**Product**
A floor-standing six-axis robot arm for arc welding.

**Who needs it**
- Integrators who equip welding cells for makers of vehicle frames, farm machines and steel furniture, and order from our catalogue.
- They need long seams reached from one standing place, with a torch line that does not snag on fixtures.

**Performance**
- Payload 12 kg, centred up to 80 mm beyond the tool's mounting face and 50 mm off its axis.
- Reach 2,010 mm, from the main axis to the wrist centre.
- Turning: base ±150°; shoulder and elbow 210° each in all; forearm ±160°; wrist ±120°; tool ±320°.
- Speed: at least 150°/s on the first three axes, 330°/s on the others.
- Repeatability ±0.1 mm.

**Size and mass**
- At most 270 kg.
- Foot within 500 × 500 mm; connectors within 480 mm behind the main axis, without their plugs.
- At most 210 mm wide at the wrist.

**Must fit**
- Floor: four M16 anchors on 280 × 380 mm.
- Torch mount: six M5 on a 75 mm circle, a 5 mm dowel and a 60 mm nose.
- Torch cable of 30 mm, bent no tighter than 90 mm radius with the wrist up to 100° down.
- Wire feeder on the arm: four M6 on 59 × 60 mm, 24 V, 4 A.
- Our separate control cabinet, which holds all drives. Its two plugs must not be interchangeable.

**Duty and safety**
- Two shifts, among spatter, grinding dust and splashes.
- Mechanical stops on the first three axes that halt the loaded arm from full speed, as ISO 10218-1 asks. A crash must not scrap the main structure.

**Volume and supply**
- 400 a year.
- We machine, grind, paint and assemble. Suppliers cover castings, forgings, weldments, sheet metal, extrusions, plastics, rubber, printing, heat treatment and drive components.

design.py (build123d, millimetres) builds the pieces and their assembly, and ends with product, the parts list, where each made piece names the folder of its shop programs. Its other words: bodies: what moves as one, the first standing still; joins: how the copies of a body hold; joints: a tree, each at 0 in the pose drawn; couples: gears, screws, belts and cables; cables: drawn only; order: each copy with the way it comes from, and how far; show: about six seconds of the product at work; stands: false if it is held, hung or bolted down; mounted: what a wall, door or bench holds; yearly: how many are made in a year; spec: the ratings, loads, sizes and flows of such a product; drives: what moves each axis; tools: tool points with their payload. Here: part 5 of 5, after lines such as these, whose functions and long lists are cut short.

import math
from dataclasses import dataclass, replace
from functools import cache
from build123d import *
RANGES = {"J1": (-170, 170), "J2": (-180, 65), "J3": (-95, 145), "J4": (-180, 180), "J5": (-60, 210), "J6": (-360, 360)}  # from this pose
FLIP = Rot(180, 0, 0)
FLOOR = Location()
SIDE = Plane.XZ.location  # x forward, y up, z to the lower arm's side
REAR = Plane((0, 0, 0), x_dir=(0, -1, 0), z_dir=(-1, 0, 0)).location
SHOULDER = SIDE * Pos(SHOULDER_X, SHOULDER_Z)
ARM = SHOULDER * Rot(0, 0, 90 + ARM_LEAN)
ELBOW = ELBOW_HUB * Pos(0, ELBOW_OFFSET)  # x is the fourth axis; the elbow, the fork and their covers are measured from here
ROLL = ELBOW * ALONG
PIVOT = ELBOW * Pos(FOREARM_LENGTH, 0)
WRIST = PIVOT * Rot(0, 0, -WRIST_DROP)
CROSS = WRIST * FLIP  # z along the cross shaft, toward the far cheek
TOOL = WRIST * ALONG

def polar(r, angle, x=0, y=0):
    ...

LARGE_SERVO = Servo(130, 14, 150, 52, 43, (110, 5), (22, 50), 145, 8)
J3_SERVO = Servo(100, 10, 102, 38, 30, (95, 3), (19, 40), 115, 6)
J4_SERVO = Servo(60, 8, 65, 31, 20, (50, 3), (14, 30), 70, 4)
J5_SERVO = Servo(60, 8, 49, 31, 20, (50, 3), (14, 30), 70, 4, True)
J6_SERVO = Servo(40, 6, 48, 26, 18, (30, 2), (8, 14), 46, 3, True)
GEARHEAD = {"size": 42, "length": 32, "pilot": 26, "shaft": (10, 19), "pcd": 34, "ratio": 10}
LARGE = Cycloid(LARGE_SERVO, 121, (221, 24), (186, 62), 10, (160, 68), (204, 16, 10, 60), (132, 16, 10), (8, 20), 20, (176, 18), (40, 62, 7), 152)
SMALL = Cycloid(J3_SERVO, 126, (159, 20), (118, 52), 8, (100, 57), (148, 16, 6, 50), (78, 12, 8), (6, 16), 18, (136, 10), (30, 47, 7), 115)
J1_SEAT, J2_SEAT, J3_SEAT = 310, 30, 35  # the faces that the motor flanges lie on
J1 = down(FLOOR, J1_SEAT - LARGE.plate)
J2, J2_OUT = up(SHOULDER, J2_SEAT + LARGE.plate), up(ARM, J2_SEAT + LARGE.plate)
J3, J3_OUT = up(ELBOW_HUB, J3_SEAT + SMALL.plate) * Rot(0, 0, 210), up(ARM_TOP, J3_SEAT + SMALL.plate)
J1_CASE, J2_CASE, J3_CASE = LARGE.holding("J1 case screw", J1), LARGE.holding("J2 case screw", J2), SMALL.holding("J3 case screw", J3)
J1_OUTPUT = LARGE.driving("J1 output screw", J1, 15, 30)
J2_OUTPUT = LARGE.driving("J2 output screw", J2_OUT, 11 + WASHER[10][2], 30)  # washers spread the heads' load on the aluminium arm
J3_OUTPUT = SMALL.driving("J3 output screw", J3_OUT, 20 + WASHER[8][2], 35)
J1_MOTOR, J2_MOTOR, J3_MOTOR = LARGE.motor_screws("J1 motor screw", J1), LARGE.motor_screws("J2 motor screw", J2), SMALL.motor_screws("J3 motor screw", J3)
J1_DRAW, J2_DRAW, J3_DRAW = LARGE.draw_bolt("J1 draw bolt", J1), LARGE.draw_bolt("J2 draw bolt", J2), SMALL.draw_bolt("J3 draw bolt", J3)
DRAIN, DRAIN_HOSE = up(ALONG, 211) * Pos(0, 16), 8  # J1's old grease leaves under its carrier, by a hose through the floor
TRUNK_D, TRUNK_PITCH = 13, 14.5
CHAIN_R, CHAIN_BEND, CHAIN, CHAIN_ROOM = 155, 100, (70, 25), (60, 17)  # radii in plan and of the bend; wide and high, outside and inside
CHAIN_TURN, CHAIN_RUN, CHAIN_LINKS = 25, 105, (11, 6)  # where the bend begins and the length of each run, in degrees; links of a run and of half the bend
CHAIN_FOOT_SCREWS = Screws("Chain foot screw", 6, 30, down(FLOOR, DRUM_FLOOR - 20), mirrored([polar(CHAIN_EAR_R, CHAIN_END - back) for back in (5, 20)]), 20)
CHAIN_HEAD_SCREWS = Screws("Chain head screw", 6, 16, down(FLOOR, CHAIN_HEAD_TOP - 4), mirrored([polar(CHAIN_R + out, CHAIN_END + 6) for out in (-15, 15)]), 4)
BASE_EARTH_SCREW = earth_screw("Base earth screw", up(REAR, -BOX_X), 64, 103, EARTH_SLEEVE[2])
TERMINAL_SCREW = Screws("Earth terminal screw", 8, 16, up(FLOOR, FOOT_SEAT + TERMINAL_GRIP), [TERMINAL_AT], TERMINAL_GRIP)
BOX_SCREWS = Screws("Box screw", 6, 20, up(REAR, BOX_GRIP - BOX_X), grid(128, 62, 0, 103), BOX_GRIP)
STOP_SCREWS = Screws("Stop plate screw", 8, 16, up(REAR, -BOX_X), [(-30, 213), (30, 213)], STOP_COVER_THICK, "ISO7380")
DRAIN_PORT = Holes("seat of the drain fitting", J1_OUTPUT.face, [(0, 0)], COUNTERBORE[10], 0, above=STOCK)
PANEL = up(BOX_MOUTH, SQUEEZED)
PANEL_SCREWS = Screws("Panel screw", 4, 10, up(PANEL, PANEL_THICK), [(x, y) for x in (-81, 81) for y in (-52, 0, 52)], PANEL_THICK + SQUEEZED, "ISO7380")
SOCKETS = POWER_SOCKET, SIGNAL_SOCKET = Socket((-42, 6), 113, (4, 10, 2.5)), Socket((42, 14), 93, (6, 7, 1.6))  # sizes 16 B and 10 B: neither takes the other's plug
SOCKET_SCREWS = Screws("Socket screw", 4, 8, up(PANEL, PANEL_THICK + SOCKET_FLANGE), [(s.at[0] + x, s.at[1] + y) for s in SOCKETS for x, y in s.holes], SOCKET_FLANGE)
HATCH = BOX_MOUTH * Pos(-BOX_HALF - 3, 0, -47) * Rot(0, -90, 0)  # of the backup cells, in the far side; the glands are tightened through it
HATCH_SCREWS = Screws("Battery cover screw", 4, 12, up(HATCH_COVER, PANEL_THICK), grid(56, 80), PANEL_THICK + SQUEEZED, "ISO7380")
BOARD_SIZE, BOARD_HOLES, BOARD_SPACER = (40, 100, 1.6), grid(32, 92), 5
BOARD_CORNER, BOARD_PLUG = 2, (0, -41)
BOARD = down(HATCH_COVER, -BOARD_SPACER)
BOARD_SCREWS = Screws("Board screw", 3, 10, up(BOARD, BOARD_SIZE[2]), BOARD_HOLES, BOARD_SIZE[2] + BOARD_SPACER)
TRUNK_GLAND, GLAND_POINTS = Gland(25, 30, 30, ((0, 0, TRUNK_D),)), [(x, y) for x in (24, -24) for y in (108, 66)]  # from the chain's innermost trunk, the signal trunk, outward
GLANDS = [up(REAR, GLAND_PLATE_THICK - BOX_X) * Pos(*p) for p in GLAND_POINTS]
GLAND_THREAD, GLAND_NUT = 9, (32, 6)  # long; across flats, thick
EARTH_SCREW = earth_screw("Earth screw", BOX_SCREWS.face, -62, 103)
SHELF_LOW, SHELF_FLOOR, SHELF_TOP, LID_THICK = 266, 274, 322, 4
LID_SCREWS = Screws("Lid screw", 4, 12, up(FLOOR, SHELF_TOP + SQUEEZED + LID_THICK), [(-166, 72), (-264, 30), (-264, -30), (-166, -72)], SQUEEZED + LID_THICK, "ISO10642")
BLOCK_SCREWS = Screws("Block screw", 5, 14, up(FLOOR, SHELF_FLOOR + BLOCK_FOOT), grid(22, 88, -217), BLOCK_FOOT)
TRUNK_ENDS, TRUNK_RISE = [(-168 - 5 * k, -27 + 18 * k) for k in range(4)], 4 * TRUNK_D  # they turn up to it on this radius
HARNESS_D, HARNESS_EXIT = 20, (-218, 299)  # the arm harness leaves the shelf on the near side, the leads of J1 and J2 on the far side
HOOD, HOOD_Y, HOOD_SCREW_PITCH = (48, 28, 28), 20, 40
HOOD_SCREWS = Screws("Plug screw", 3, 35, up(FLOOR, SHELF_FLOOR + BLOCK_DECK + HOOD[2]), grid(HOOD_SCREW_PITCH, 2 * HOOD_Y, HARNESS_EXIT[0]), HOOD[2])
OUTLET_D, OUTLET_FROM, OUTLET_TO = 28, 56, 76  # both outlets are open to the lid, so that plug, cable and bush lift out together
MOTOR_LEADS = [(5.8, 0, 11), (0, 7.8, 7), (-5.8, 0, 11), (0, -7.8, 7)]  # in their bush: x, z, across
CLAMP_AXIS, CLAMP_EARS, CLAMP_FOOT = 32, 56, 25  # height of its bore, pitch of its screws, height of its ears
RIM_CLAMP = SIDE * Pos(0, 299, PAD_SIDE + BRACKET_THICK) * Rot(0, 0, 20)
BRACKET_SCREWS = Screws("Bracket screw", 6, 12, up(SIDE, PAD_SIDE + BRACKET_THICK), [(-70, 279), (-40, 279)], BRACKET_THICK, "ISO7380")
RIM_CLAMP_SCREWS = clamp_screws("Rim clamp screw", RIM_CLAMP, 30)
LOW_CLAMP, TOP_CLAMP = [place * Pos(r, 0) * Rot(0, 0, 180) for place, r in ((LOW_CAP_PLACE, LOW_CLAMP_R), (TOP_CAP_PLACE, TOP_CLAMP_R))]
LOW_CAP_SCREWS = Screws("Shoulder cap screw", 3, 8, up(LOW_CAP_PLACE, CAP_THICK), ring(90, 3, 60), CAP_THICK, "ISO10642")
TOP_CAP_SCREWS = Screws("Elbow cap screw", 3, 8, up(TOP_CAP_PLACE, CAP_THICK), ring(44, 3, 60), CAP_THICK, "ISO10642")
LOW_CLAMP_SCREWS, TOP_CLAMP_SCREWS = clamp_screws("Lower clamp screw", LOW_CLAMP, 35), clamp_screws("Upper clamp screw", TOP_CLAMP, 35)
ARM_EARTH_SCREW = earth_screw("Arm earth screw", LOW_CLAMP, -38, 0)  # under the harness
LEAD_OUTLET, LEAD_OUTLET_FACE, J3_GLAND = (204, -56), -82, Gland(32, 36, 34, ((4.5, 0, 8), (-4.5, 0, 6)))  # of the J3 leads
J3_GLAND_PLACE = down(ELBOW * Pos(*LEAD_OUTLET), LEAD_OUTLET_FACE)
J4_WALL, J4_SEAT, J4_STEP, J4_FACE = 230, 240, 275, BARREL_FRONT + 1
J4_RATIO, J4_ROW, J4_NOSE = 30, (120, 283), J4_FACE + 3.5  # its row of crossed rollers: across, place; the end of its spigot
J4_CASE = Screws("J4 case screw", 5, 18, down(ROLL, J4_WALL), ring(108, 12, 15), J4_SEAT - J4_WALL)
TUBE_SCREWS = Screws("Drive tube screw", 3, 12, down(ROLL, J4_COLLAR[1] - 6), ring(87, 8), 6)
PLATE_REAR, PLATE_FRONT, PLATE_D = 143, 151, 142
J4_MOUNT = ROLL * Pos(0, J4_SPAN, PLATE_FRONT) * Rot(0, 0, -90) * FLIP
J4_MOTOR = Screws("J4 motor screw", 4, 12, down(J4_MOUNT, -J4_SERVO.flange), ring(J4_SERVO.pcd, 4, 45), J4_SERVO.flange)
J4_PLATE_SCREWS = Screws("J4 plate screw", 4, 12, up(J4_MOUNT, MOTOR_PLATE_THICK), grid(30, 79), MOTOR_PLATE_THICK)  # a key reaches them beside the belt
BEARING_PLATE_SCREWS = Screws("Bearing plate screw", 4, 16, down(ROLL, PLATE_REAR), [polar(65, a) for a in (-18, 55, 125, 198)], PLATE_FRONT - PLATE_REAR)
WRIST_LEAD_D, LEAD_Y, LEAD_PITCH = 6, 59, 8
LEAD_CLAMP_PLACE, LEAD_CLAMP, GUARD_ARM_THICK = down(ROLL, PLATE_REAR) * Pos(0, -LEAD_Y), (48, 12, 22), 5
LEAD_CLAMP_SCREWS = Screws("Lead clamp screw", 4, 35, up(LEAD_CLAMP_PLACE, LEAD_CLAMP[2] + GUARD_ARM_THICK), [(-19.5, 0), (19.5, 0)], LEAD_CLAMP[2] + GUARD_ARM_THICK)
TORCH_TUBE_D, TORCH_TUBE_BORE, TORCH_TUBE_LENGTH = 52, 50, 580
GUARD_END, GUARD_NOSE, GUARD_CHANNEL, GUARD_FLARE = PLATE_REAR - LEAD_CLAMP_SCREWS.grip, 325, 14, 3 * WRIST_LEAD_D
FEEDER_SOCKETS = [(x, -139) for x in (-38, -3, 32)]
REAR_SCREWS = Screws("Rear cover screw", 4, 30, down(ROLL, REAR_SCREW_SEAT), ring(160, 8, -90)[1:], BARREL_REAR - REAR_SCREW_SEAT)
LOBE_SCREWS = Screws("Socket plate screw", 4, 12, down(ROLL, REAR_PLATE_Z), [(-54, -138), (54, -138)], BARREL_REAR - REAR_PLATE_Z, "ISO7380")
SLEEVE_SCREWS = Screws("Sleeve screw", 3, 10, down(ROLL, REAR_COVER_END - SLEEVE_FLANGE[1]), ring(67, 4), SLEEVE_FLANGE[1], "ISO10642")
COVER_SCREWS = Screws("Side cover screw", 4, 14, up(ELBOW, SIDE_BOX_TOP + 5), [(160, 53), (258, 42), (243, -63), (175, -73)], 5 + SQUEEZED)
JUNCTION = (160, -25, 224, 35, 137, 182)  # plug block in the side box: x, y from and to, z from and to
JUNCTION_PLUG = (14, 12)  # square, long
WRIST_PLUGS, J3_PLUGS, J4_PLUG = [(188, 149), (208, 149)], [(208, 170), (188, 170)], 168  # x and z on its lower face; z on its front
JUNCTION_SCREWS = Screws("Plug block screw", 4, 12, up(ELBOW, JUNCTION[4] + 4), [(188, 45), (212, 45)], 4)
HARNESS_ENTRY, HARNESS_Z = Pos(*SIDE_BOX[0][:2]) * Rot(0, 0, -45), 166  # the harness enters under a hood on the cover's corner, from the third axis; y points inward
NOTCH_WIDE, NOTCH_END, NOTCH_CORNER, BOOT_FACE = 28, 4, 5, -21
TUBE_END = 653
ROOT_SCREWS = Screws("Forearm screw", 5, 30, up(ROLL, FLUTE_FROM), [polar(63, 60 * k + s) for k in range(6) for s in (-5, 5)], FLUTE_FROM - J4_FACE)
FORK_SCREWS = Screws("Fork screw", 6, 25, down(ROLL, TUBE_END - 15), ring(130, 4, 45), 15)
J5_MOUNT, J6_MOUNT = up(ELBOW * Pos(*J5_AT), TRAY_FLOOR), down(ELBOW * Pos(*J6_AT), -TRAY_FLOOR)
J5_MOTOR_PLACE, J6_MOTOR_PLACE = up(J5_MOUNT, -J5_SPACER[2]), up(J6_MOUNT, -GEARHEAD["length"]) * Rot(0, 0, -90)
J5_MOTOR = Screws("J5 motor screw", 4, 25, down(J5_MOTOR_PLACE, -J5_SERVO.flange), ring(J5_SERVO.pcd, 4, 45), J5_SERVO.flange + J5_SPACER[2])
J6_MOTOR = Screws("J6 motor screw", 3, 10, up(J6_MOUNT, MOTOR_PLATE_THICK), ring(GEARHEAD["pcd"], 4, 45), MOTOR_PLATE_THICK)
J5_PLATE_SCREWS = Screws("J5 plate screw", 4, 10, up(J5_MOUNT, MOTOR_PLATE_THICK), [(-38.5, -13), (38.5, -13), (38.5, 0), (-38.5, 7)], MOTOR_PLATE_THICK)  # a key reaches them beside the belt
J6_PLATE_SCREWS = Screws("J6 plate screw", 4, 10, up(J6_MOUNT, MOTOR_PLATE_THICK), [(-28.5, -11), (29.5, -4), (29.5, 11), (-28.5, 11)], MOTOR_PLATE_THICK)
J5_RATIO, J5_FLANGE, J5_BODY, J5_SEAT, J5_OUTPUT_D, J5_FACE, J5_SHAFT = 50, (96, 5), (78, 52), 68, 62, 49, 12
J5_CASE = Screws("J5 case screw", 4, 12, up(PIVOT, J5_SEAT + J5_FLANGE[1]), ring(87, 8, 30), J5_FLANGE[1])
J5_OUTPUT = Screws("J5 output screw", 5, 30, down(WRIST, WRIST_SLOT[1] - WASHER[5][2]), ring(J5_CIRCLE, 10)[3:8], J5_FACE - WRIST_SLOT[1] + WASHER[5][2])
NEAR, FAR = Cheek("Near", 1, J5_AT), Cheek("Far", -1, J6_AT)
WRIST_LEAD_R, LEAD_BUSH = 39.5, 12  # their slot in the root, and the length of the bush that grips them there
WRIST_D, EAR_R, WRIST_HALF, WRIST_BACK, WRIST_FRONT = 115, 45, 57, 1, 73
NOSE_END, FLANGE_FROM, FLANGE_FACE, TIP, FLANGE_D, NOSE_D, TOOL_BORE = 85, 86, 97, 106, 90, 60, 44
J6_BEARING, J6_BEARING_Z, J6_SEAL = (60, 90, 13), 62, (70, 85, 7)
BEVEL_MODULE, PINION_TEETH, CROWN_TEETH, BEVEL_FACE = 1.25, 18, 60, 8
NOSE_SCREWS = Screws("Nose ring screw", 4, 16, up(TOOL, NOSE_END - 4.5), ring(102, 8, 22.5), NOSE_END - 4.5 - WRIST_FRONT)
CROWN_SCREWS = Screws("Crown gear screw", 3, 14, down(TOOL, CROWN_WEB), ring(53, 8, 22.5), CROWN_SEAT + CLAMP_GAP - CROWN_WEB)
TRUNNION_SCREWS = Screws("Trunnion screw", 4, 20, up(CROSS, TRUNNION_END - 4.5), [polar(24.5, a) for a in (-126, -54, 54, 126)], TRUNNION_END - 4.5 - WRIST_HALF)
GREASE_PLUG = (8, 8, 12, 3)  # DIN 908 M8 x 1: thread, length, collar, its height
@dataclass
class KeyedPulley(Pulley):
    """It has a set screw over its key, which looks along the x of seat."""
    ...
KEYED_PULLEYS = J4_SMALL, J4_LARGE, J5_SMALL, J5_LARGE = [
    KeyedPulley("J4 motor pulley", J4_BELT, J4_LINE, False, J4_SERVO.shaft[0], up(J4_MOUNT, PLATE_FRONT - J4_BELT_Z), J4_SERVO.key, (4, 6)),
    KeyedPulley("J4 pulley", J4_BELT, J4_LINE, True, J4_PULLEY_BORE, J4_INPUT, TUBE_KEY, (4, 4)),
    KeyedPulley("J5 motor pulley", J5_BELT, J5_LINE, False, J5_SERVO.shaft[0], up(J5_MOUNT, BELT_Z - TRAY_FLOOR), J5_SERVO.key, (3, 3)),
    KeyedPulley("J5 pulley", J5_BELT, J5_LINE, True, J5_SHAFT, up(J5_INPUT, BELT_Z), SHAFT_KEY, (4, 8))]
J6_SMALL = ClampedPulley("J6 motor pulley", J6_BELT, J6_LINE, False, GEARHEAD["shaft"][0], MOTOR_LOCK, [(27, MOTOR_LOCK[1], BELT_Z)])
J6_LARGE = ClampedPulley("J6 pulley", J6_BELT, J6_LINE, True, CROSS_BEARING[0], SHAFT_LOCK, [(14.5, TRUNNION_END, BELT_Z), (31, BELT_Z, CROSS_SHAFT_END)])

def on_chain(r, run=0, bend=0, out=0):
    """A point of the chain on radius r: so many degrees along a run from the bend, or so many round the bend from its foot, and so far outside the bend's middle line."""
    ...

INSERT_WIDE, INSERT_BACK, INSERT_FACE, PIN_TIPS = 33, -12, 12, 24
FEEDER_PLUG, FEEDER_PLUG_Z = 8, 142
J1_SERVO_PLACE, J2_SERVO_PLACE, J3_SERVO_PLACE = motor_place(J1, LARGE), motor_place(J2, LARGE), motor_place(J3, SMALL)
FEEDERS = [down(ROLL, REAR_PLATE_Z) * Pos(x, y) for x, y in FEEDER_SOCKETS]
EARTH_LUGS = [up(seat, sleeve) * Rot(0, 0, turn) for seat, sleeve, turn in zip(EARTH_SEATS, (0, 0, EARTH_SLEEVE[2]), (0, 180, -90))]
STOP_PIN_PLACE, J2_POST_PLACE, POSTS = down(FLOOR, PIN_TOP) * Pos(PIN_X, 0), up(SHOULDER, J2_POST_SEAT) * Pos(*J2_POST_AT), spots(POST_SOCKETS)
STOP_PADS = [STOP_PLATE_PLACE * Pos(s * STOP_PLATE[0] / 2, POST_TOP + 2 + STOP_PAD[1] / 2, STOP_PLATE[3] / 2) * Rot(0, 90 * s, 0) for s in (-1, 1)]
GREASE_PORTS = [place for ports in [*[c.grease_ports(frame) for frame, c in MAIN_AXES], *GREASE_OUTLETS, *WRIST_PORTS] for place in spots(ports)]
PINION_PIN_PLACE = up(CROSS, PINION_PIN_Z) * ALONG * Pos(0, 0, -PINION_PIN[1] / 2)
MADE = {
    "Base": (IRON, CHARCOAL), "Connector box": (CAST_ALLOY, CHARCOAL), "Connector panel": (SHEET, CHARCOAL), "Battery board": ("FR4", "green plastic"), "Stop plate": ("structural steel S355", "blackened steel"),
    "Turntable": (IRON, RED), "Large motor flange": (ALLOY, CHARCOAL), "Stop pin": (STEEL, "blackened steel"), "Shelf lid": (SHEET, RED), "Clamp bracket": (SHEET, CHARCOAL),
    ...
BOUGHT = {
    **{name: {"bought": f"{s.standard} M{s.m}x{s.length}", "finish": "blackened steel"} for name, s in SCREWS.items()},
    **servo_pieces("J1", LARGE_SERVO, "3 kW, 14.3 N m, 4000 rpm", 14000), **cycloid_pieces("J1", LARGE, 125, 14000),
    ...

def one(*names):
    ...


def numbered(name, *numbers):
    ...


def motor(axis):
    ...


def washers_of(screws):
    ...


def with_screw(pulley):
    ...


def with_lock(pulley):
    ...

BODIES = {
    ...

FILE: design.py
    "flange": one("Tool flange", "J6 bearing inner ring", "Gear spacer", "Crown gear") + CROWN_SCREWS.copies,
    **{f"{axis} rotor": one(f"{axis} motor rotor", f"{axis} input gear", f"{axis} draw bolt", f"Draw bolt ring-{axis[1]}") for axis in ("J1", "J2", "J3")},
    "J4 input": one("J4 wave generator", "Drive tube", "J4 bearing inner ring", "Shaft key") + TUBE_SCREWS.copies + with_screw(J4_LARGE), "J4 rotor": one("J4 motor rotor") + with_screw(J4_SMALL),
    "J5 input": one("J5 wave generator") + with_screw(J5_LARGE), "J5 rotor": one("J5 motor rotor") + with_screw(J5_SMALL),
    "cross shaft": one("Cross shaft", "Bevel pinion", "Pinion pin") + numbered("Shaft bearing inner ring", 1, 2) + with_lock(J6_LARGE),
    "J6 gearhead": one("J6 gearhead output") + with_lock(J6_SMALL), "J6 rotor": one("J6 motor rotor")}
# Seals, the rubber bush, the key and the spring pin have their oversize as sold, and are drawn at the size of their seats
PRESSED = [("J1 input seal", "Large motor flange-1"), ("J2 input seal", "Large motor flange-2"), ("J3 input seal", "Small motor flange"), ("J6 seal", "Nose ring"), ("J6 inner seal", "Cable bell"),
           ("Lead bush", "Fork"), ("Fork bush", "Fork"), ("Shaft key", "Drive tube"),
           ("Stop pin", "Turntable"), ("J2 stop post", "Turntable"), ("J2 buffer", "J2 stop post"), *[pair for k in (1, 2) for pair in ((f"Stop post-{k}", "Elbow housing"), (f"Buffer-{k}", f"Stop post-{k}"))],
           *[(f"{axis} dowel", f"{axis} reducer carrier") for axis in ("J1", "J2", "J3")], ("Forearm dowel-1", "J4 flexspline"), ("Forearm dowel-2", "Fork"), ("J5 dowel", "Wrist body"), ("Pinion pin", "Cross shaft"),
           ("J4 bearing outer ring", "J4 bearing plate"), ("J4 bearing inner ring", "Drive tube"), ("Far bearing inner ring", "Trunnion"), ("Far bearing outer ring", "Fork"),
           *[(f"Shaft bearing {which} ring-{k}", seat) for k in (1, 2) for which, seat in (("outer", "Trunnion"), ("inner", "Cross shaft"))]]
BONDED = [("Stop pad-1", "Stop plate"), ("Stop pad-2", "Stop plate"), ("Crush cup", "Turntable"), ("Torch tube", "Guide sleeve"), ("Cable bell", "Wrist body")]
CLAMPED = [(p.name + " lock", other) for p, shaft in ((J6_SMALL, "J6 gearhead output"), (J6_LARGE, "Cross shaft")) for other in (p.name, shaft)]


def point(frame, *at):
    return [round(v, 3) for v in (frame * Pos(*at)).position]


def way(frame, *along):
    return [round(v, 6) for v in ((frame * Pos(*along)).position - frame.position).normalized()]


def hinge(name, on, moves, frame, z=0):
    return {"name": name, "type": "hinge", "on": on, "moves": moves, "at": point(frame, 0, 0, z), "axis": way(frame, 0, 0, 1), **({"range": list(RANGES[name])} if name in RANGES else {})}

# The ranges are the controller's. Two degrees beyond them the stop pin meets a pad of its plate (J1), and the arm's fins meet crush cup or buffers (J2, J3); the wrist's axes have no stops.
# Each stop stays straight under its drive's peak torque. In a crash, stretched out with the payload and a 10 kg wire feeder at full speed, one small piece gives and is renewed. The castings bear its force, but for the elbow's neck when J1 crashes with the arm upright:
#   J1            drive 12 kN; 960 J with the rotor's, of which the stop plate takes 860 at 31 kN. Then it lies against its mouth, which must still open wider
#   J2 forward    drive 23 kN; 690 J and the arm's weight crumple the cup by 19 mm at 45 kN
#   J2 backward   drive 23 kN; the same bend the post by 14 mm at 57 kN
#   J3            drive 8 kN; 210 J and the forearm's weight bend a post by 15 mm at 17 kN
JOINTS = [
    hinge("J1", "base", "turntable", FLOOR, J1_SEAT - 50), hinge("J2", "turntable", "lower arm", J2, 30), hinge("J3", "lower arm", "elbow", J3, 25),
    hinge("J4", "elbow", "forearm", ROLL, J4_ROW[1]), hinge("J5", "forearm", "wrist", PIVOT), hinge("J6", "wrist", "flange", TOOL, J6_BEARING_Z + J6_BEARING[2] / 2),
    hinge("J1 rotor", "turntable", "J1 rotor", J1_SERVO_PLACE), hinge("J2 rotor", "turntable", "J2 rotor", J2_SERVO_PLACE), hinge("J3 rotor", "elbow", "J3 rotor", J3_SERVO_PLACE),
    hinge("J4 input", "elbow", "J4 input", ROLL, J4_WALL), hinge("J4 rotor", "elbow", "J4 rotor", J4_MOUNT), hinge("J5 input", "forearm", "J5 input", PIVOT, J5_SEAT), hinge("J5 rotor", "forearm", "J5 rotor", J5_MOTOR_PLACE),
    hinge("cross shaft", "wrist", "cross shaft", CROSS, WRIST_HALF), hinge("J6 gearhead", "forearm", "J6 gearhead", J6_MOUNT), hinge("J6 rotor", "forearm", "J6 rotor", J6_MOTOR_PLACE)]
COUPLES = [
    {"follows": "J1 rotor", "drive": "J1", "ratio": LARGE.ratio, "between": one("J1 input gear", "J1 reducer carrier"), "unit": True},
    {"follows": "J2 rotor", "drive": "J2", "ratio": LARGE.ratio, "between": one("J2 input gear", "J2 reducer carrier"), "unit": True},
    {"follows": "J3 rotor", "drive": "J3", "ratio": -SMALL.ratio, "between": one("J3 input gear", "J3 reducer carrier"), "unit": True},
    {"follows": "J4 input", "drive": "J4", "ratio": -J4_RATIO, "between": one("J4 wave generator", "J4 flexspline"), "unit": True},
    {"follows": "J4 rotor", "drive": "J4 input", "between": one(J4_SMALL.name, J4_LARGE.name), "belt": "J4 belt-1"},
    {"follows": "J5 input", "drive": "J5", "ratio": -J5_RATIO, "between": one("J5 wave generator", "J5 flexspline"), "unit": True},
    {"follows": "J5 rotor", "drive": "J5 input", "between": one(J5_SMALL.name, J5_LARGE.name), "belt": "J5 belt-1"},
    {"follows": "cross shaft", "drive": "J6", "ratio": -CROWN_TEETH / PINION_TEETH, "between": one("Bevel pinion", "Crown gear")},
    {"follows": "J6 gearhead", "drive": "cross shaft", "between": one(J6_SMALL.name, J6_LARGE.name), "belt": "J6 belt-1"},  # this belt also runs when J5 turns
    {"follows": "J6 rotor", "drive": "J6 gearhead", "ratio": GEARHEAD["ratio"], "between": one("J6 motor rotor", "J6 gearhead output"), "unit": True}]
PAYLOAD = 12
RATINGS = {"J1": (1200, 2900, 175), "J2": (1200, 3000, 170), "J3": (410, 1000, 185), "J4": (54, 100, 400), "J5": (27, 69, 375), "J6": (13, 24, 600)}  # N m rated and peak, degrees a second; J6 peaks at what its belt bears


# ---------------------------------------------------------------- order of assembly
def put(names, frame, travel, along=(0, 0, 1)):
    """These come in against the frame's z, or against another of its directions."""
    return {"put": [name if name[0] == "@" else one(name)[0] for name in names], "from": way(frame, *along), "travel": travel}


def first(*names):
    return {"put": one(*names)}


def drive(screws, travel=0):
    return put(screws.copies, screws.face, travel or screws.length + 10)


def sideways(screws, per_flute, copies=()):
    """Screws, or their washers, that are laid into a flute or slot from the side, and then go along their axis."""
    steps = []
    for k in range(0, len(screws.points), per_flute):
        outward = sum((Vector(*p) for p in screws.points[k:k + per_flute]), Vector())
        steps.append({"put": (copies or screws.copies)[k:k + per_flute], "path": [[v * (screws.length + 1) for v in way(screws.face, 0, 0, 1)], [v * 60 for v in way(screws.face, *outward)]]})
    return steps


def group(name, frame, travel, steps, along=(0, 0, 1)):
    return [{"group": name, "steps": steps}, put(["@" + name], frame, travel, along)]


def laid(name):
    """With the motor slid in, an endless belt is hooked over the small pulley and slipped onto the large one. The motor is then pulled out by a spring balance, and its plate screwed down"""
    return {"put": one(name), "in_place": "wound"}


def pulley_steps(p, travel=30):
    return [put([p.name], p.line, travel), drive(p.set_screw, round(p.radius + 10)) if isinstance(p, KeyedPulley) else put([p.name + " lock"], p.line, travel)]


def main_drive(axis, frame, flange, case, holds, draw):
    """Motor flange, reducer and motor of a main axis. The motor goes in and out with the input gear on its shaft."""
    k, back = int(axis[1]), frame * FLIP
    return [*group(f"{axis} flange", frame, 120, [first(flange), put([f"{axis} input seal"], back, 30), *[put(numbered(name, 2 * k - 1, 2 * k), back, 20) for name in ("Plug ring", "Grease plug")]]),
            *group(f"{axis} reducer", frame, 140, [first(f"{axis} reducer case", f"{axis} reducer carrier"), {"put": one(f"{axis} pilot O-ring"), "in_place": "opened"},  # stretched over the pilot
                                                   put([f"{axis} dowel", f"Carrier O-ring-{k}"], frame, 30)]),
            drive(case, 120), *group(f"{axis} motor", back, 400, [first(*motor(axis), f"{axis} motor rotor"), put([f"{axis} input gear"], frame, 60), put([f"Draw bolt ring-{k}"], frame, 10), drive(draw)]), drive(holds, 350)]


def plug_steps(k, travel):
    return [put([f"{name}-{k}"], GREASE_PORTS[k - 1], travel) for name in ("Plug ring", "Grease plug")]


def hub_steps(screws, plug, cap, cap_screws):
    return [put(washers_of(screws), SIDE, 130), drive(screws, 130), *plug_steps(plug, 100), put([cap], SIDE, 100), drive(cap_screws, 100)]


def motor_steps(axis, mount, travel, steps, pulley, plate_screws):
    """A wrist motor is built onto its plate aside."""
    return [*group(f"{axis} motor", mount, travel, steps + pulley_steps(pulley)), laid(f"{axis} belt"), drive(plate_screws, 40)]


def earth_steps(k, screw, travel):
    return [put([f"Earth lug-{k}"], screw.face, travel), put([f"Lock washer-{k}"], screw.face, travel), drive(screw, travel)]


def cheek_steps(k, c):
    return [put([f"Arch gasket-{k}"], c.frame, 20), put([f"{c.name} arch cover"], c.frame, 20), drive(c.screws), put([f"Cap O-ring-{k}"], c.frame, 10), put([f"{c.name} cap"], c.frame, 20), drive(c.rim_screws), drive(c.cap_screw)]


REARWARD, FARWARD = ROLL * FLIP, SIDE * FLIP
TURNTABLE_STEPS = [first("Turntable"), put(["Stop pin"], STOP_PIN_PLACE, 60), put(["J2 stop post"], SIDE, 160), put(["Crush cup"], SIDE, 120),
                   *main_drive("J1", J1, "Large motor flange-1", J1_CASE, J1_MOTOR, J1_DRAW), put(["Distribution block"], FLOOR, 90), drive(BLOCK_SCREWS, 70),
                   put(["Upper chain run", "Lower chain run"], FLIP, 60), drive(CHAIN_HEAD_SCREWS)]
ELBOW_STEPS = [
    first("Elbow housing"), put(numbered("Stop post", 1, 2), SIDE, 130), put(numbered("Buffer", 1, 2), SIDE, 100), *main_drive("J3", J3, "Small motor flange", J3_CASE, J3_MOTOR, J3_DRAW),
    put(["J4 circular spline", "J4 flexspline", "J4 wave generator"], ROLL, 120), drive(J4_CASE, 160), put(["Drive tube"], REARWARD, 140), drive(TUBE_SCREWS, 140),
    *group("J4 bearing", REARWARD, 60, [first("J4 bearing plate"), put(["J4 bearing outer ring", "J4 bearing inner ring"], REARWARD, 20)]), drive(BEARING_PLATE_SCREWS, 60),
    put(["Shaft key"], REARWARD, 30), put([J4_LARGE.name], REARWARD, 40), drive(J4_LARGE.set_screw, 130),
    *motor_steps("J4", J4_MOUNT, 180, [first(*motor("J4"), "J4 motor rotor"), put(["J4 motor plate"], J4_MOUNT, 40), drive(J4_MOTOR, 130)], J4_SMALL, J4_PLATE_SCREWS), put(["Plug block"], SIDE, 40), drive(JUNCTION_SCREWS, 60)]
ELBOW_COVER_STEPS = [
    put(["Lead clamp"], REARWARD, 40), put(["Guard tube"], REARWARD, 220), drive(LEAD_CLAMP_SCREWS, 50), put(["Elbow gland"], J3_GLAND_PLACE, 30),
    put(["Socket plate gasket"], REARWARD, 20), put(["Socket plate"], REARWARD, 50), drive(LOBE_SCREWS), put(numbered("Feeder socket", 1, 2, 3), REARWARD, 30),
    put(["Rear cover gasket"], REARWARD, 50), put(["Rear cover"], REARWARD, 50), drive(REAR_SCREWS, 50),
    *group("torch tube", REARWARD, TORCH_TUBE_LENGTH + 20, [first("Guide sleeve"), put(["Torch tube"], ROLL, 30)]), drive(SLEEVE_SCREWS),
    put(["Side gasket"], SIDE, 60), put(["Side cover"], SIDE, 50), drive(COVER_SCREWS, 70)]
FORK_STEPS = [
    first("Fork"), put(["Fork bush"], REARWARD, 30),
    *group("wrist", ELBOW, 150, [first("Wrist body"), put(["J5 dowel"], WRIST, 20), *group("bell", TOOL, 90, [first("Cable bell"), put(["J6 inner seal"], TOOL, 20)]), *plug_steps(9, 20), *plug_steps(10, 20)], (1, 0, 0)),
    put(["J5 circular spline", "J5 flexspline", "J5 wave generator"], PIVOT, 50), drive(J5_CASE, 30),
    *sideways(J5_OUTPUT, 1, washers_of(J5_OUTPUT)), *sideways(J5_OUTPUT, 1), put(["Nose O-ring"], TOOL, 10),
    *group("flange cartridge", TOOL, 100, [first("Tool flange"), *group("nose", TOOL * FLIP, 100, [first("Nose ring"), put(["J6 seal"], TOOL, 20)]),
                                           put(["J6 bearing outer ring", "J6 bearing inner ring"], TOOL * FLIP, 90), put(["Gear spacer"], TOOL * FLIP, 80), put(["Crown gear"], TOOL * FLIP, 40), drive(CROWN_SCREWS, 30)]),
    drive(NOSE_SCREWS, 50), put(["Trunnion O-ring"], CROSS, 40),
    *group("pinion cartridge", CROSS, 70, [first("Trunnion"), put(["Far bearing outer ring", "Far bearing inner ring"], WRIST, 40), put(["Shaft bearing outer ring-1", "Shaft bearing inner ring-1"], WRIST, 20),
                                           *group("pinion shaft", WRIST, 60, [first("Cross shaft"), put(["Bevel pinion"], WRIST, 30), put(["Pinion pin"], PINION_PIN_PLACE, 30)]),
                                           put(["Shaft bearing outer ring-2", "Shaft bearing inner ring-2"], CROSS, 30)]),
    drive(TRUNNION_SCREWS, 40), *pulley_steps(J5_LARGE), *pulley_steps(J6_LARGE),
    *motor_steps("J5", J5_MOUNT, 160, [first("J5 motor plate"), put(numbered("J5 motor spacer", 1, 2, 3, 4), J5_MOUNT * FLIP, 20), put([*motor("J5"), "J5 motor rotor"], J5_MOUNT * FLIP, 40), drive(J5_MOTOR, 130)], J5_SMALL, J5_PLATE_SCREWS),
    *motor_steps("J6", J6_MOUNT, 170, [first(*motor("J6"), "J6 motor rotor", "J6 gearhead case", "J6 gearhead output"), put(["J6 motor plate"], J6_MOUNT, 30), drive(J6_MOTOR)], J6_SMALL, J6_PLATE_SCREWS),
    put(["Lead bush"], REARWARD, 20), *cheek_steps(1, NEAR), *cheek_steps(2, FAR), put(["Forearm dowel-2"], REARWARD, 20)]
STOP_STEPS = [first("Stop plate"), *[put([f"Stop pad-{k}"], STOP_PADS[k - 1], 20) for k in (1, 2)]]
SHELF_STEPS = [
    put(numbered("Distribution plug", 1, 2), FLOOR, 60), drive(HOOD_SCREWS, 60),
    put(["Harness bush", "Motor lead bush"], FLOOR, 50), put(["Lid gasket"], FLOOR, 20), put(["Shelf lid"], FLOOR, 20), drive(LID_SCREWS)]
PANEL_STEPS = [first("Connector panel"), put(["Power socket gasket", "Socket gasket"], PANEL, 20),
               put(["Power socket housing", "Power socket insert"], PANEL, 30), put(["Socket housing", "Socket insert"], PANEL, 30), drive(SOCKET_SCREWS, 60)]
BATTERY_STEPS = [first("Battery cover"), put(numbered("Board spacer", 1, 2, 3, 4), BOARD, 20), put(["Battery board"], BOARD, 20), drive(BOARD_SCREWS)]
GLAND_STEPS = [first("Gland plate"), put(numbered("Cable gland", 1, 2, 3, 4), REAR, 20), put(numbered("Gland nut", 1, 2, 3, 4), REAR * FLIP, 20)]
# The trunks are laid into the chain under the hanging turntable, and led out through the window as it is lowered. The base stands on a trestle until the screws of J1's output and of the chain's foot are in.
# The J2 buffer reaches over the rim of the J2 reducer, and so goes on after it.
# Trunks and arm harness are pulled through before their contacts are latched into the plugs. The wrist leads go in with the fork, through the empty bore. The guard tube is threaded over their free ends
# and slid half-way in before they pass the bearing plate's slot; their clamp goes on, the guard tube is pushed home, the torch tube follows, and the covers are shut after all is plugged
ORDER = [
    first("Base"), put(["Drain fitting"], FLIP, 230), put(["Drain outlet"], DRAIN, 50), *group("turntable", FLOOR, 260, TURNTABLE_STEPS), drive(J1_OUTPUT, 260), drive(CHAIN_FOOT_SCREWS, 50),
    *group("stop", REAR, 60, STOP_STEPS), put(["Stop cover"], REAR, 40), drive(STOP_SCREWS, 70), put(["Earth terminal washer"], FLOOR, 20), put(["Terminal lock washer"], FLOOR, 20), drive(TERMINAL_SCREW),
    *main_drive("J2", J2, "Large motor flange-2", J2_CASE, J2_MOTOR, J2_DRAW), put(["J2 buffer"], SIDE, 120), put(["Lower arm"], SIDE, 150), *hub_steps(J2_OUTPUT, 7, "Shoulder cap", LOW_CAP_SCREWS),
    *group("elbow", FARWARD, 120, ELBOW_STEPS), *hub_steps(J3_OUTPUT, 8, "Elbow cap", TOP_CAP_SCREWS),
    put(["Forearm dowel-1"], ROLL, 20), put(["Forearm tube"], ROLL, 30), *sideways(ROOT_SCREWS, 2), *group("fork", ROLL, 40, FORK_STEPS), *sideways(FORK_SCREWS, 1), *ELBOW_COVER_STEPS, *SHELF_STEPS,
    put(["Clamp bracket"], SIDE, 30), drive(BRACKET_SCREWS), put(numbered("Conduit clamp", 1, 2, 3), SIDE, 100), drive(RIM_CLAMP_SCREWS), drive(LOW_CLAMP_SCREWS, 100), drive(TOP_CLAMP_SCREWS, 100),
    *earth_steps(2, ARM_EARTH_SCREW, 100), *group("glands", REAR, 30, GLAND_STEPS), put(["Box gasket"], REAR, 60), put(["Connector box"], REAR, 60), drive(BOX_SCREWS, 170), *earth_steps(1, EARTH_SCREW, 150),
    put(["Earth sleeve"], REAR, 150), *earth_steps(3, BASE_EARTH_SCREW, 150), put(["Panel gasket"], PANEL, 20), *group("panel", PANEL, 50, PANEL_STEPS), drive(PANEL_SCREWS), put(["Battery gasket"], HATCH, 20), *group("battery", HATCH, 50, BATTERY_STEPS), drive(HATCH_SCREWS)]


# ---------------------------------------------------------------- the harness
def via(body, frame, at, along):
    return [body, point(frame, *at), way(frame, *along)]


def cable(d, *through, finish="black rubber"):
    return {"d": d, "finish": finish, "through": list(through)}


def into_plug(body, place, servo, k=0):
    x, z = servo.plugs[k]
    return via(body, place, (x, 0, z), (1, 0, 0))


def into_angled_plug(body, place, servo, k):
    x, z = servo.plugs[k]
    return via(body, place, (x + 9, -0.1 * servo.size, z), (0, 1, 0))


def along_chain(body, r, run=0, bend=0, back=False):
    """On the chain's middle line, heading from its foot toward its head."""
    step = {"bend": bend + 0.1} if bend and not run else {"run": run + (0.1 if back else -0.1), "bend": bend}
    at = on_chain(r, run, bend)
    return via(body, FLOOR, at, Vector(on_chain(r, **step)) - Vector(at))


def trunk(k):
    """From its gland through the window into its lane of the chain, and from the chain's head up into the distribution block."""
    r, runs = CHAIN_R + (k - 1.5) * TRUNK_PITCH, [CHAIN_RUN * share for share in (1, 0.75, 0.5, 0.25, 0)]
    return cable(TRUNK_D, *[via("base", GLANDS[k], (0, 0, z), (0, 0, -1)) for z in (TRUNK_GLAND.high + 5, -GLAND_THREAD)],
                 *[along_chain("base", r, run) for run in runs], *[along_chain("base" if bend <= 90 else "turntable", r, bend=bend) for bend in range(30, 180, 30)],
                 *[along_chain("turntable", r, run, 180, True) for run in runs[::-1]],
                 *[via("turntable", Pos(*TRUNK_ENDS[k], SHELF_FLOOR) * Rot(0, 0, 53), *p) for p in (((TRUNK_RISE, 0, -TRUNK_RISE), (-1, 0, 0)), ((0, 0, 0), (0, 0, 1)))])


def cores(k, socket, x, y):
    """A trunk's loose cores, from its socket to the end of its sheath."""
    return cable(8, via("base", socket.place, (x, y, INSERT_BACK), (0, 0, -1)), via("base", GLANDS[k], (0, 0, TRUNK_GLAND.high + 5), (0, 0, -1)))


def through_clamp(body, clamp, s):
    return [via(body, clamp, (s * x, 0, CLAMP_AXIS), (s, 0, 0)) for x in (-22, 22)]


def motor_lead(k, plug, *way_points):
    """From its plug on the distribution block through the far bush, and close along the far side of the turntable."""
    x, z, d = MOTOR_LEADS[k]
    return cable(d, *[via("turntable", FLOOR, (HARNESS_EXIT[0] + x, y, HARNESS_EXIT[1] + z), (0, 1, 0)) for y in (HOOD_Y + HOOD[1] / 2, OUTLET_TO)], *[via("turntable", FLOOR, *p) for p in way_points], plug)


def out_of_block(x, z):
    return via("elbow", ELBOW, (x, JUNCTION[1] - JUNCTION_PLUG[1], z), (0, -1, 0))


def j3_lead(d, k, s):
    (x, z), y = J3_PLUGS[k], LEAD_OUTLET[1]
    end = LEAD_OUTLET[0] + J3_GLAND.ways[k][0]
    return cable(d, out_of_block(x, z), via("elbow", ELBOW, (x, -67, z - 30), (0, 0, -1)), via("elbow", ELBOW, (end, -66, 70), (0, 0, -1)), via("elbow", ELBOW, (end, y, 0), (0, 0, -1)),
                 via("elbow", ELBOW, (end, y, LEAD_OUTLET_FACE - J3_GLAND.high), (0, 0, -1)), via("elbow", ELBOW, (end - 45, y - 50, -158 - 8 * s), (-1, -1, 0)), into_plug("elbow", J3_SERVO_PLACE, J3_SERVO, k))


def wrist_lead(s, *rest):
    """From the plug block round the J4 motor to the lead clamp, and forward through the guard tube's channel. Beyond it the lead, of a torsion-rated kind and greased,
    lies in a free bow round the torch tube, which gives it the slack to wind half a turn either way over the forearm's length."""
    (x, z), apart = WRIST_PLUGS[s > 0], s * LEAD_PITCH / 2
    entry, bow = (29.1, -s * 3.3), lambda r, angle, share: (*polar(r, angle - 7 * s), GUARD_NOSE + share * (TUBE_END - GUARD_NOSE))
    return cable(WRIST_LEAD_D, out_of_block(x, z), via("elbow", ELBOW, (x, -56, z - 19), (0, 0, -1)), via("elbow", ELBOW, (x, -54, 82), (0, 0, -1)), via("elbow", ELBOW, (x, -25 + 2 * apart, LEAD_Y), (0, 1, 0)),
                 *[via("elbow", ROLL, (apart, LEAD_Y, z), (0, 0, -1)) for z in (PLATE_FRONT + 14, PLATE_REAR - LEAD_CLAMP[2])],
                 via("elbow", ROLL, (26 + apart, 34, 97 - s), (0.45, -0.9, 0)), *[via("elbow", ROLL, (*entry, z), (0, 0, 1)) for z in (GUARD_END + 8, GUARD_NOSE - GUARD_FLARE)],
                 via("elbow", ROLL, bow(36, 45, 0.23), (-0.28, 0.38, 1)), via("elbow", ROLL, bow(38, 90, 0.5), (0, 0, 1)), via("forearm", ROLL, bow(39, 45, 0.73), (0.4, -0.38, 1)),
                 *[via("forearm", ELBOW, (x, WRIST_LEAD_R, -apart), (1, 0, 0)) for x in (TUBE_END - 12, TUBE_END + 18)], *rest)


# Supply, all from the controller's cabinet, which holds the breaker and the fuses. Each drive trips on overload, and the stop circuit cuts the drives and drops the brakes:
#   motor power   six servo drives, 220 V: J1 and J2 16 A rated, 48 A peak, on three poles a phase; J3 7 and 21 A, on two; J4 2.8 and 9 A; J5 1.6 and 5 A; J6 1 and 3 A;
#                 33 poles of the power socket, each with at most 5.3 A rated and 16 A peak; three power trunks of 15 x 1 mm2, a core to each pole
#   brakes        24 V, 3.5 A in all, one output for each axis; the other seven poles of the power socket, power trunks
#   encoders      5 V, 0.9 A in all, and one serial pair for each to its drive, which also reports the motor's thermal protector; signal socket, signal trunk
#   backup        3.6 V, 0.3 mA from the fused cells of the battery board to all encoders; battery lead, with a loop that lets the cover out; signal socket, signal trunk
#   wire feeder   24 V, 4 A and its signals; signal socket, signal trunk, arm harness, three feeder sockets
#   earth         the power socket's earth contact to the earth screws of the box and of the base, and a core to each motor and to the earth screw of the lower arm, which carries no motor
# The trunks are chain cables, rated to flex at 5 diameters; they roll at 7.7, or at 6 with their curve in plan. They end in the distribution block. It feeds J1 and J2 by a power and an encoder lead each, and the rest through the arm harness and the plug block:
# J3 by a power and an encoder lead, and J4, J5 and J6 by one lead each for power, brake and encoder.
CABLES = [
    *[trunk(k) for k in range(4)], cores(0, SIGNAL_SOCKET, 0, 8), cores(1, POWER_SOCKET, 4, -26), cores(2, POWER_SOCKET, 4, 8), cores(3, POWER_SOCKET, -6, -12),
    cable(3, via("base", POWER_SOCKET.place, (-4, 30, INSERT_BACK), (0, 0, -1)), via("base", REAR, (10, 138, 312), (1, 0, 0)), via("base", EARTH_LUGS[2], (7, 0, 12), (0, 0, -1)), finish="yellow rubber"),
    cable(3, via("base", POWER_SOCKET.place, (-10, 26, INSERT_BACK), (0, 0, -1)), via("base", EARTH_LUGS[0], (7, 0, 12), (0, 0, -1)), finish="yellow rubber"),
    cable(2.5, via("lower arm", LOW_CLAMP, (-22, 0, CLAMP_AXIS - 11), (-1, 0, 0)), via("lower arm", EARTH_LUGS[1], (7, 0, 12), (0, 0, -1)), finish="yellow rubber"),
    cable(3, via("base", BOARD, (*BOARD_PLUG, BOARD_SIZE[2]), (0, 0, 1)), via("base", PANEL, (-30, 45, -50), (1, 0, 0)), via("base", PANEL, (4, 5, -55), (0, -1, 0)), via("base", PANEL, (22, -42, -45), (1, 0, 0)),
          via("base", SIGNAL_SOCKET.place, (0, -22, INSERT_BACK), (0, 0, 1))),
    motor_lead(0, into_angled_plug("turntable", J1_SERVO_PLACE, LARGE_SERVO, 0), ((-160, 128, 310), (1, 0.1, 0.35)), ((-96, 104, 398), (0, -0.5, 0.85))),
    motor_lead(1, into_angled_plug("turntable", J1_SERVO_PLACE, LARGE_SERVO, 1), ((-165, 138, 316), (1, 0.2, 0.2)), ((-66, 122, 400), (0.3, -0.2, 1)), ((-56, 84, 510), (0, -0.55, 0.85))),
    motor_lead(2, into_plug("turntable", J2_SERVO_PLACE, LARGE_SERVO, 0), ((-160, 148, 306), (1, 0.2, 0.25)), ((-20, 136, 410), (0.7, -0.2, 0.7))),
    motor_lead(3, into_plug("turntable", J2_SERVO_PLACE, LARGE_SERVO, 1), ((-160, 160, 298), (1, 0.35, 0.25)), ((0, 180, 400), (0.75, 0.1, 0.65))),
    cable(HARNESS_D, via("turntable", FLOOR, (HARNESS_EXIT[0], -HOOD_Y - HOOD[1] / 2, HARNESS_EXIT[1]), (0, -1, 0)), via("turntable", FLOOR, (HARNESS_EXIT[0], -110, HARNESS_EXIT[1]), (0, -1, 0)),
          via("turntable", FLOOR, (-130, -232, 282), (1, -0.35, -0.1)), *through_clamp("turntable", RIM_CLAMP, 1), via("turntable", SHOULDER, (-78, -104, 308), (0.55, 0.8, 0.25)),
          via("lower arm", LOW_CLAMP, (92, 0, 100), (0, 0, -1)), *through_clamp("lower arm", LOW_CLAMP, -1), via("lower arm", ARM, (400, 50, 170), (1, 0, 0)), *through_clamp("lower arm", TOP_CLAMP, 1),
          via("lower arm", TOP_CLAMP, (88, 0, 100), (0, 0, 1)), via("elbow", ELBOW * HARNESS_ENTRY, (3, -144, 300), (-0.1, 1, 0)), via("elbow", ELBOW * HARNESS_ENTRY, (0, -84, 228), (0, 0, -1)),
          *[via("elbow", ELBOW * HARNESS_ENTRY, (0, y, HARNESS_Z), (0, 1, 0)) for y in (BOOT_FACE - 2, BOOT_FACE + 0.5)]),
    j3_lead(8, 0, -1), j3_lead(6, 1, 1),
    cable(6, via("elbow", ELBOW, (JUNCTION[2] + JUNCTION_PLUG[1], 0, J4_PLUG), (1, 0, 0)), into_plug("elbow", J4_MOUNT, J4_SERVO)),
    *[cable(4, via("elbow", ELBOW, (JUNCTION[0] - FEEDER_PLUG, 0.9 * x, FEEDER_PLUG_Z), (-1, 0, 0)), via("elbow", place, (0, 0, -8), (0, 0, 1))) for place, (x, _) in zip(FEEDERS, FEEDER_SOCKETS)],
    wrist_lead(1, via("forearm", ELBOW, (722, 33, -28), (1, 0.1, -0.7)), into_plug("forearm", J5_MOTOR_PLACE, J5_SERVO)),
    wrist_lead(-1, via("forearm", ELBOW, (702, 31, 38), (0.5, -0.1, 1)), into_plug("forearm", J6_MOTOR_PLACE, J6_SERVO)),
    cable(DRAIN_HOSE, via("base", DRAIN_PORT.face, (0, 0, 18), (0, 0, 1)), via("base", FLOOR, (0, 0, 90), (0, 0, -1)), *[via("base", DRAIN, (0, 0, z), (0, 0, 1)) for z in (-135, -GREASE_PLUG[1] - 16)])]  # the grease drain of J1

product = {
    "name": "Six-axis arc-welding robot, 12 kg, 2.01 m",
    "yearly": 400,
    "pieces": {**{name: {"folder": name.lower().replace(" ", "_"), "material": material, "finish": finish} for name, (material, finish) in MADE.items()}, **BOUGHT},
    "bodies": BODIES,
    "joins": [[*one(a, b), how] for how, pairs in (("press", PRESSED), ("glue", BONDED), ("clamp", CLAMPED)) for a, b in pairs],
    "joints": JOINTS,
    "couples": COUPLES,
    "drives": [{"joint": axis, "by": one(f"{axis} motor stator", f"{axis} motor rotor"), "rated": rated, "peak": peak, "speed": speed, "brake": True, **({"with": "J5"} if axis == "J6" else {})}
               for axis, (rated, peak, speed) in RATINGS.items()],
    "tools": [{"on": "Tool flange-1", "at": point(TOOL, 0, 0, TIP), "payload_kg": PAYLOAD}],
    "cables": CABLES,
    "order": ORDER,
    "show": [{"move": {"J1": -40, "J2": -55, "J3": -5, "J4": -35, "J5": 15, "J6": -180}, "seconds": 1.4},
             {"move": {"J1": 0, "J2": -45, "J3": -20, "J4": 0, "J5": 20, "J6": 0}, "seconds": 1.2, "steady": True},
             {"move": {"J1": 40, "J2": -55, "J3": -5, "J4": 35, "J5": 15, "J6": 180}, "seconds": 1.2, "steady": True},
             {"move": {"J1": 135, "J2": -20, "J3": 10, "J4": 150, "J5": 130, "J6": 270}, "seconds": 1.2},
             {"move": {"J1": 0, "J2": 0, "J3": 0, "J4": 0, "J5": 0, "J6": 0}, "seconds": 1.4}],
    "stands": False,
    "mounted": ["Base-1"],
    "spec": {"grams": 238000,
             "loads": [{"on": "Tool flange-1", "newtons": round(9.81 * PAYLOAD), "way": [0, 0, -1], "at": point(TOOL, 0, 0, TIP)}]}}
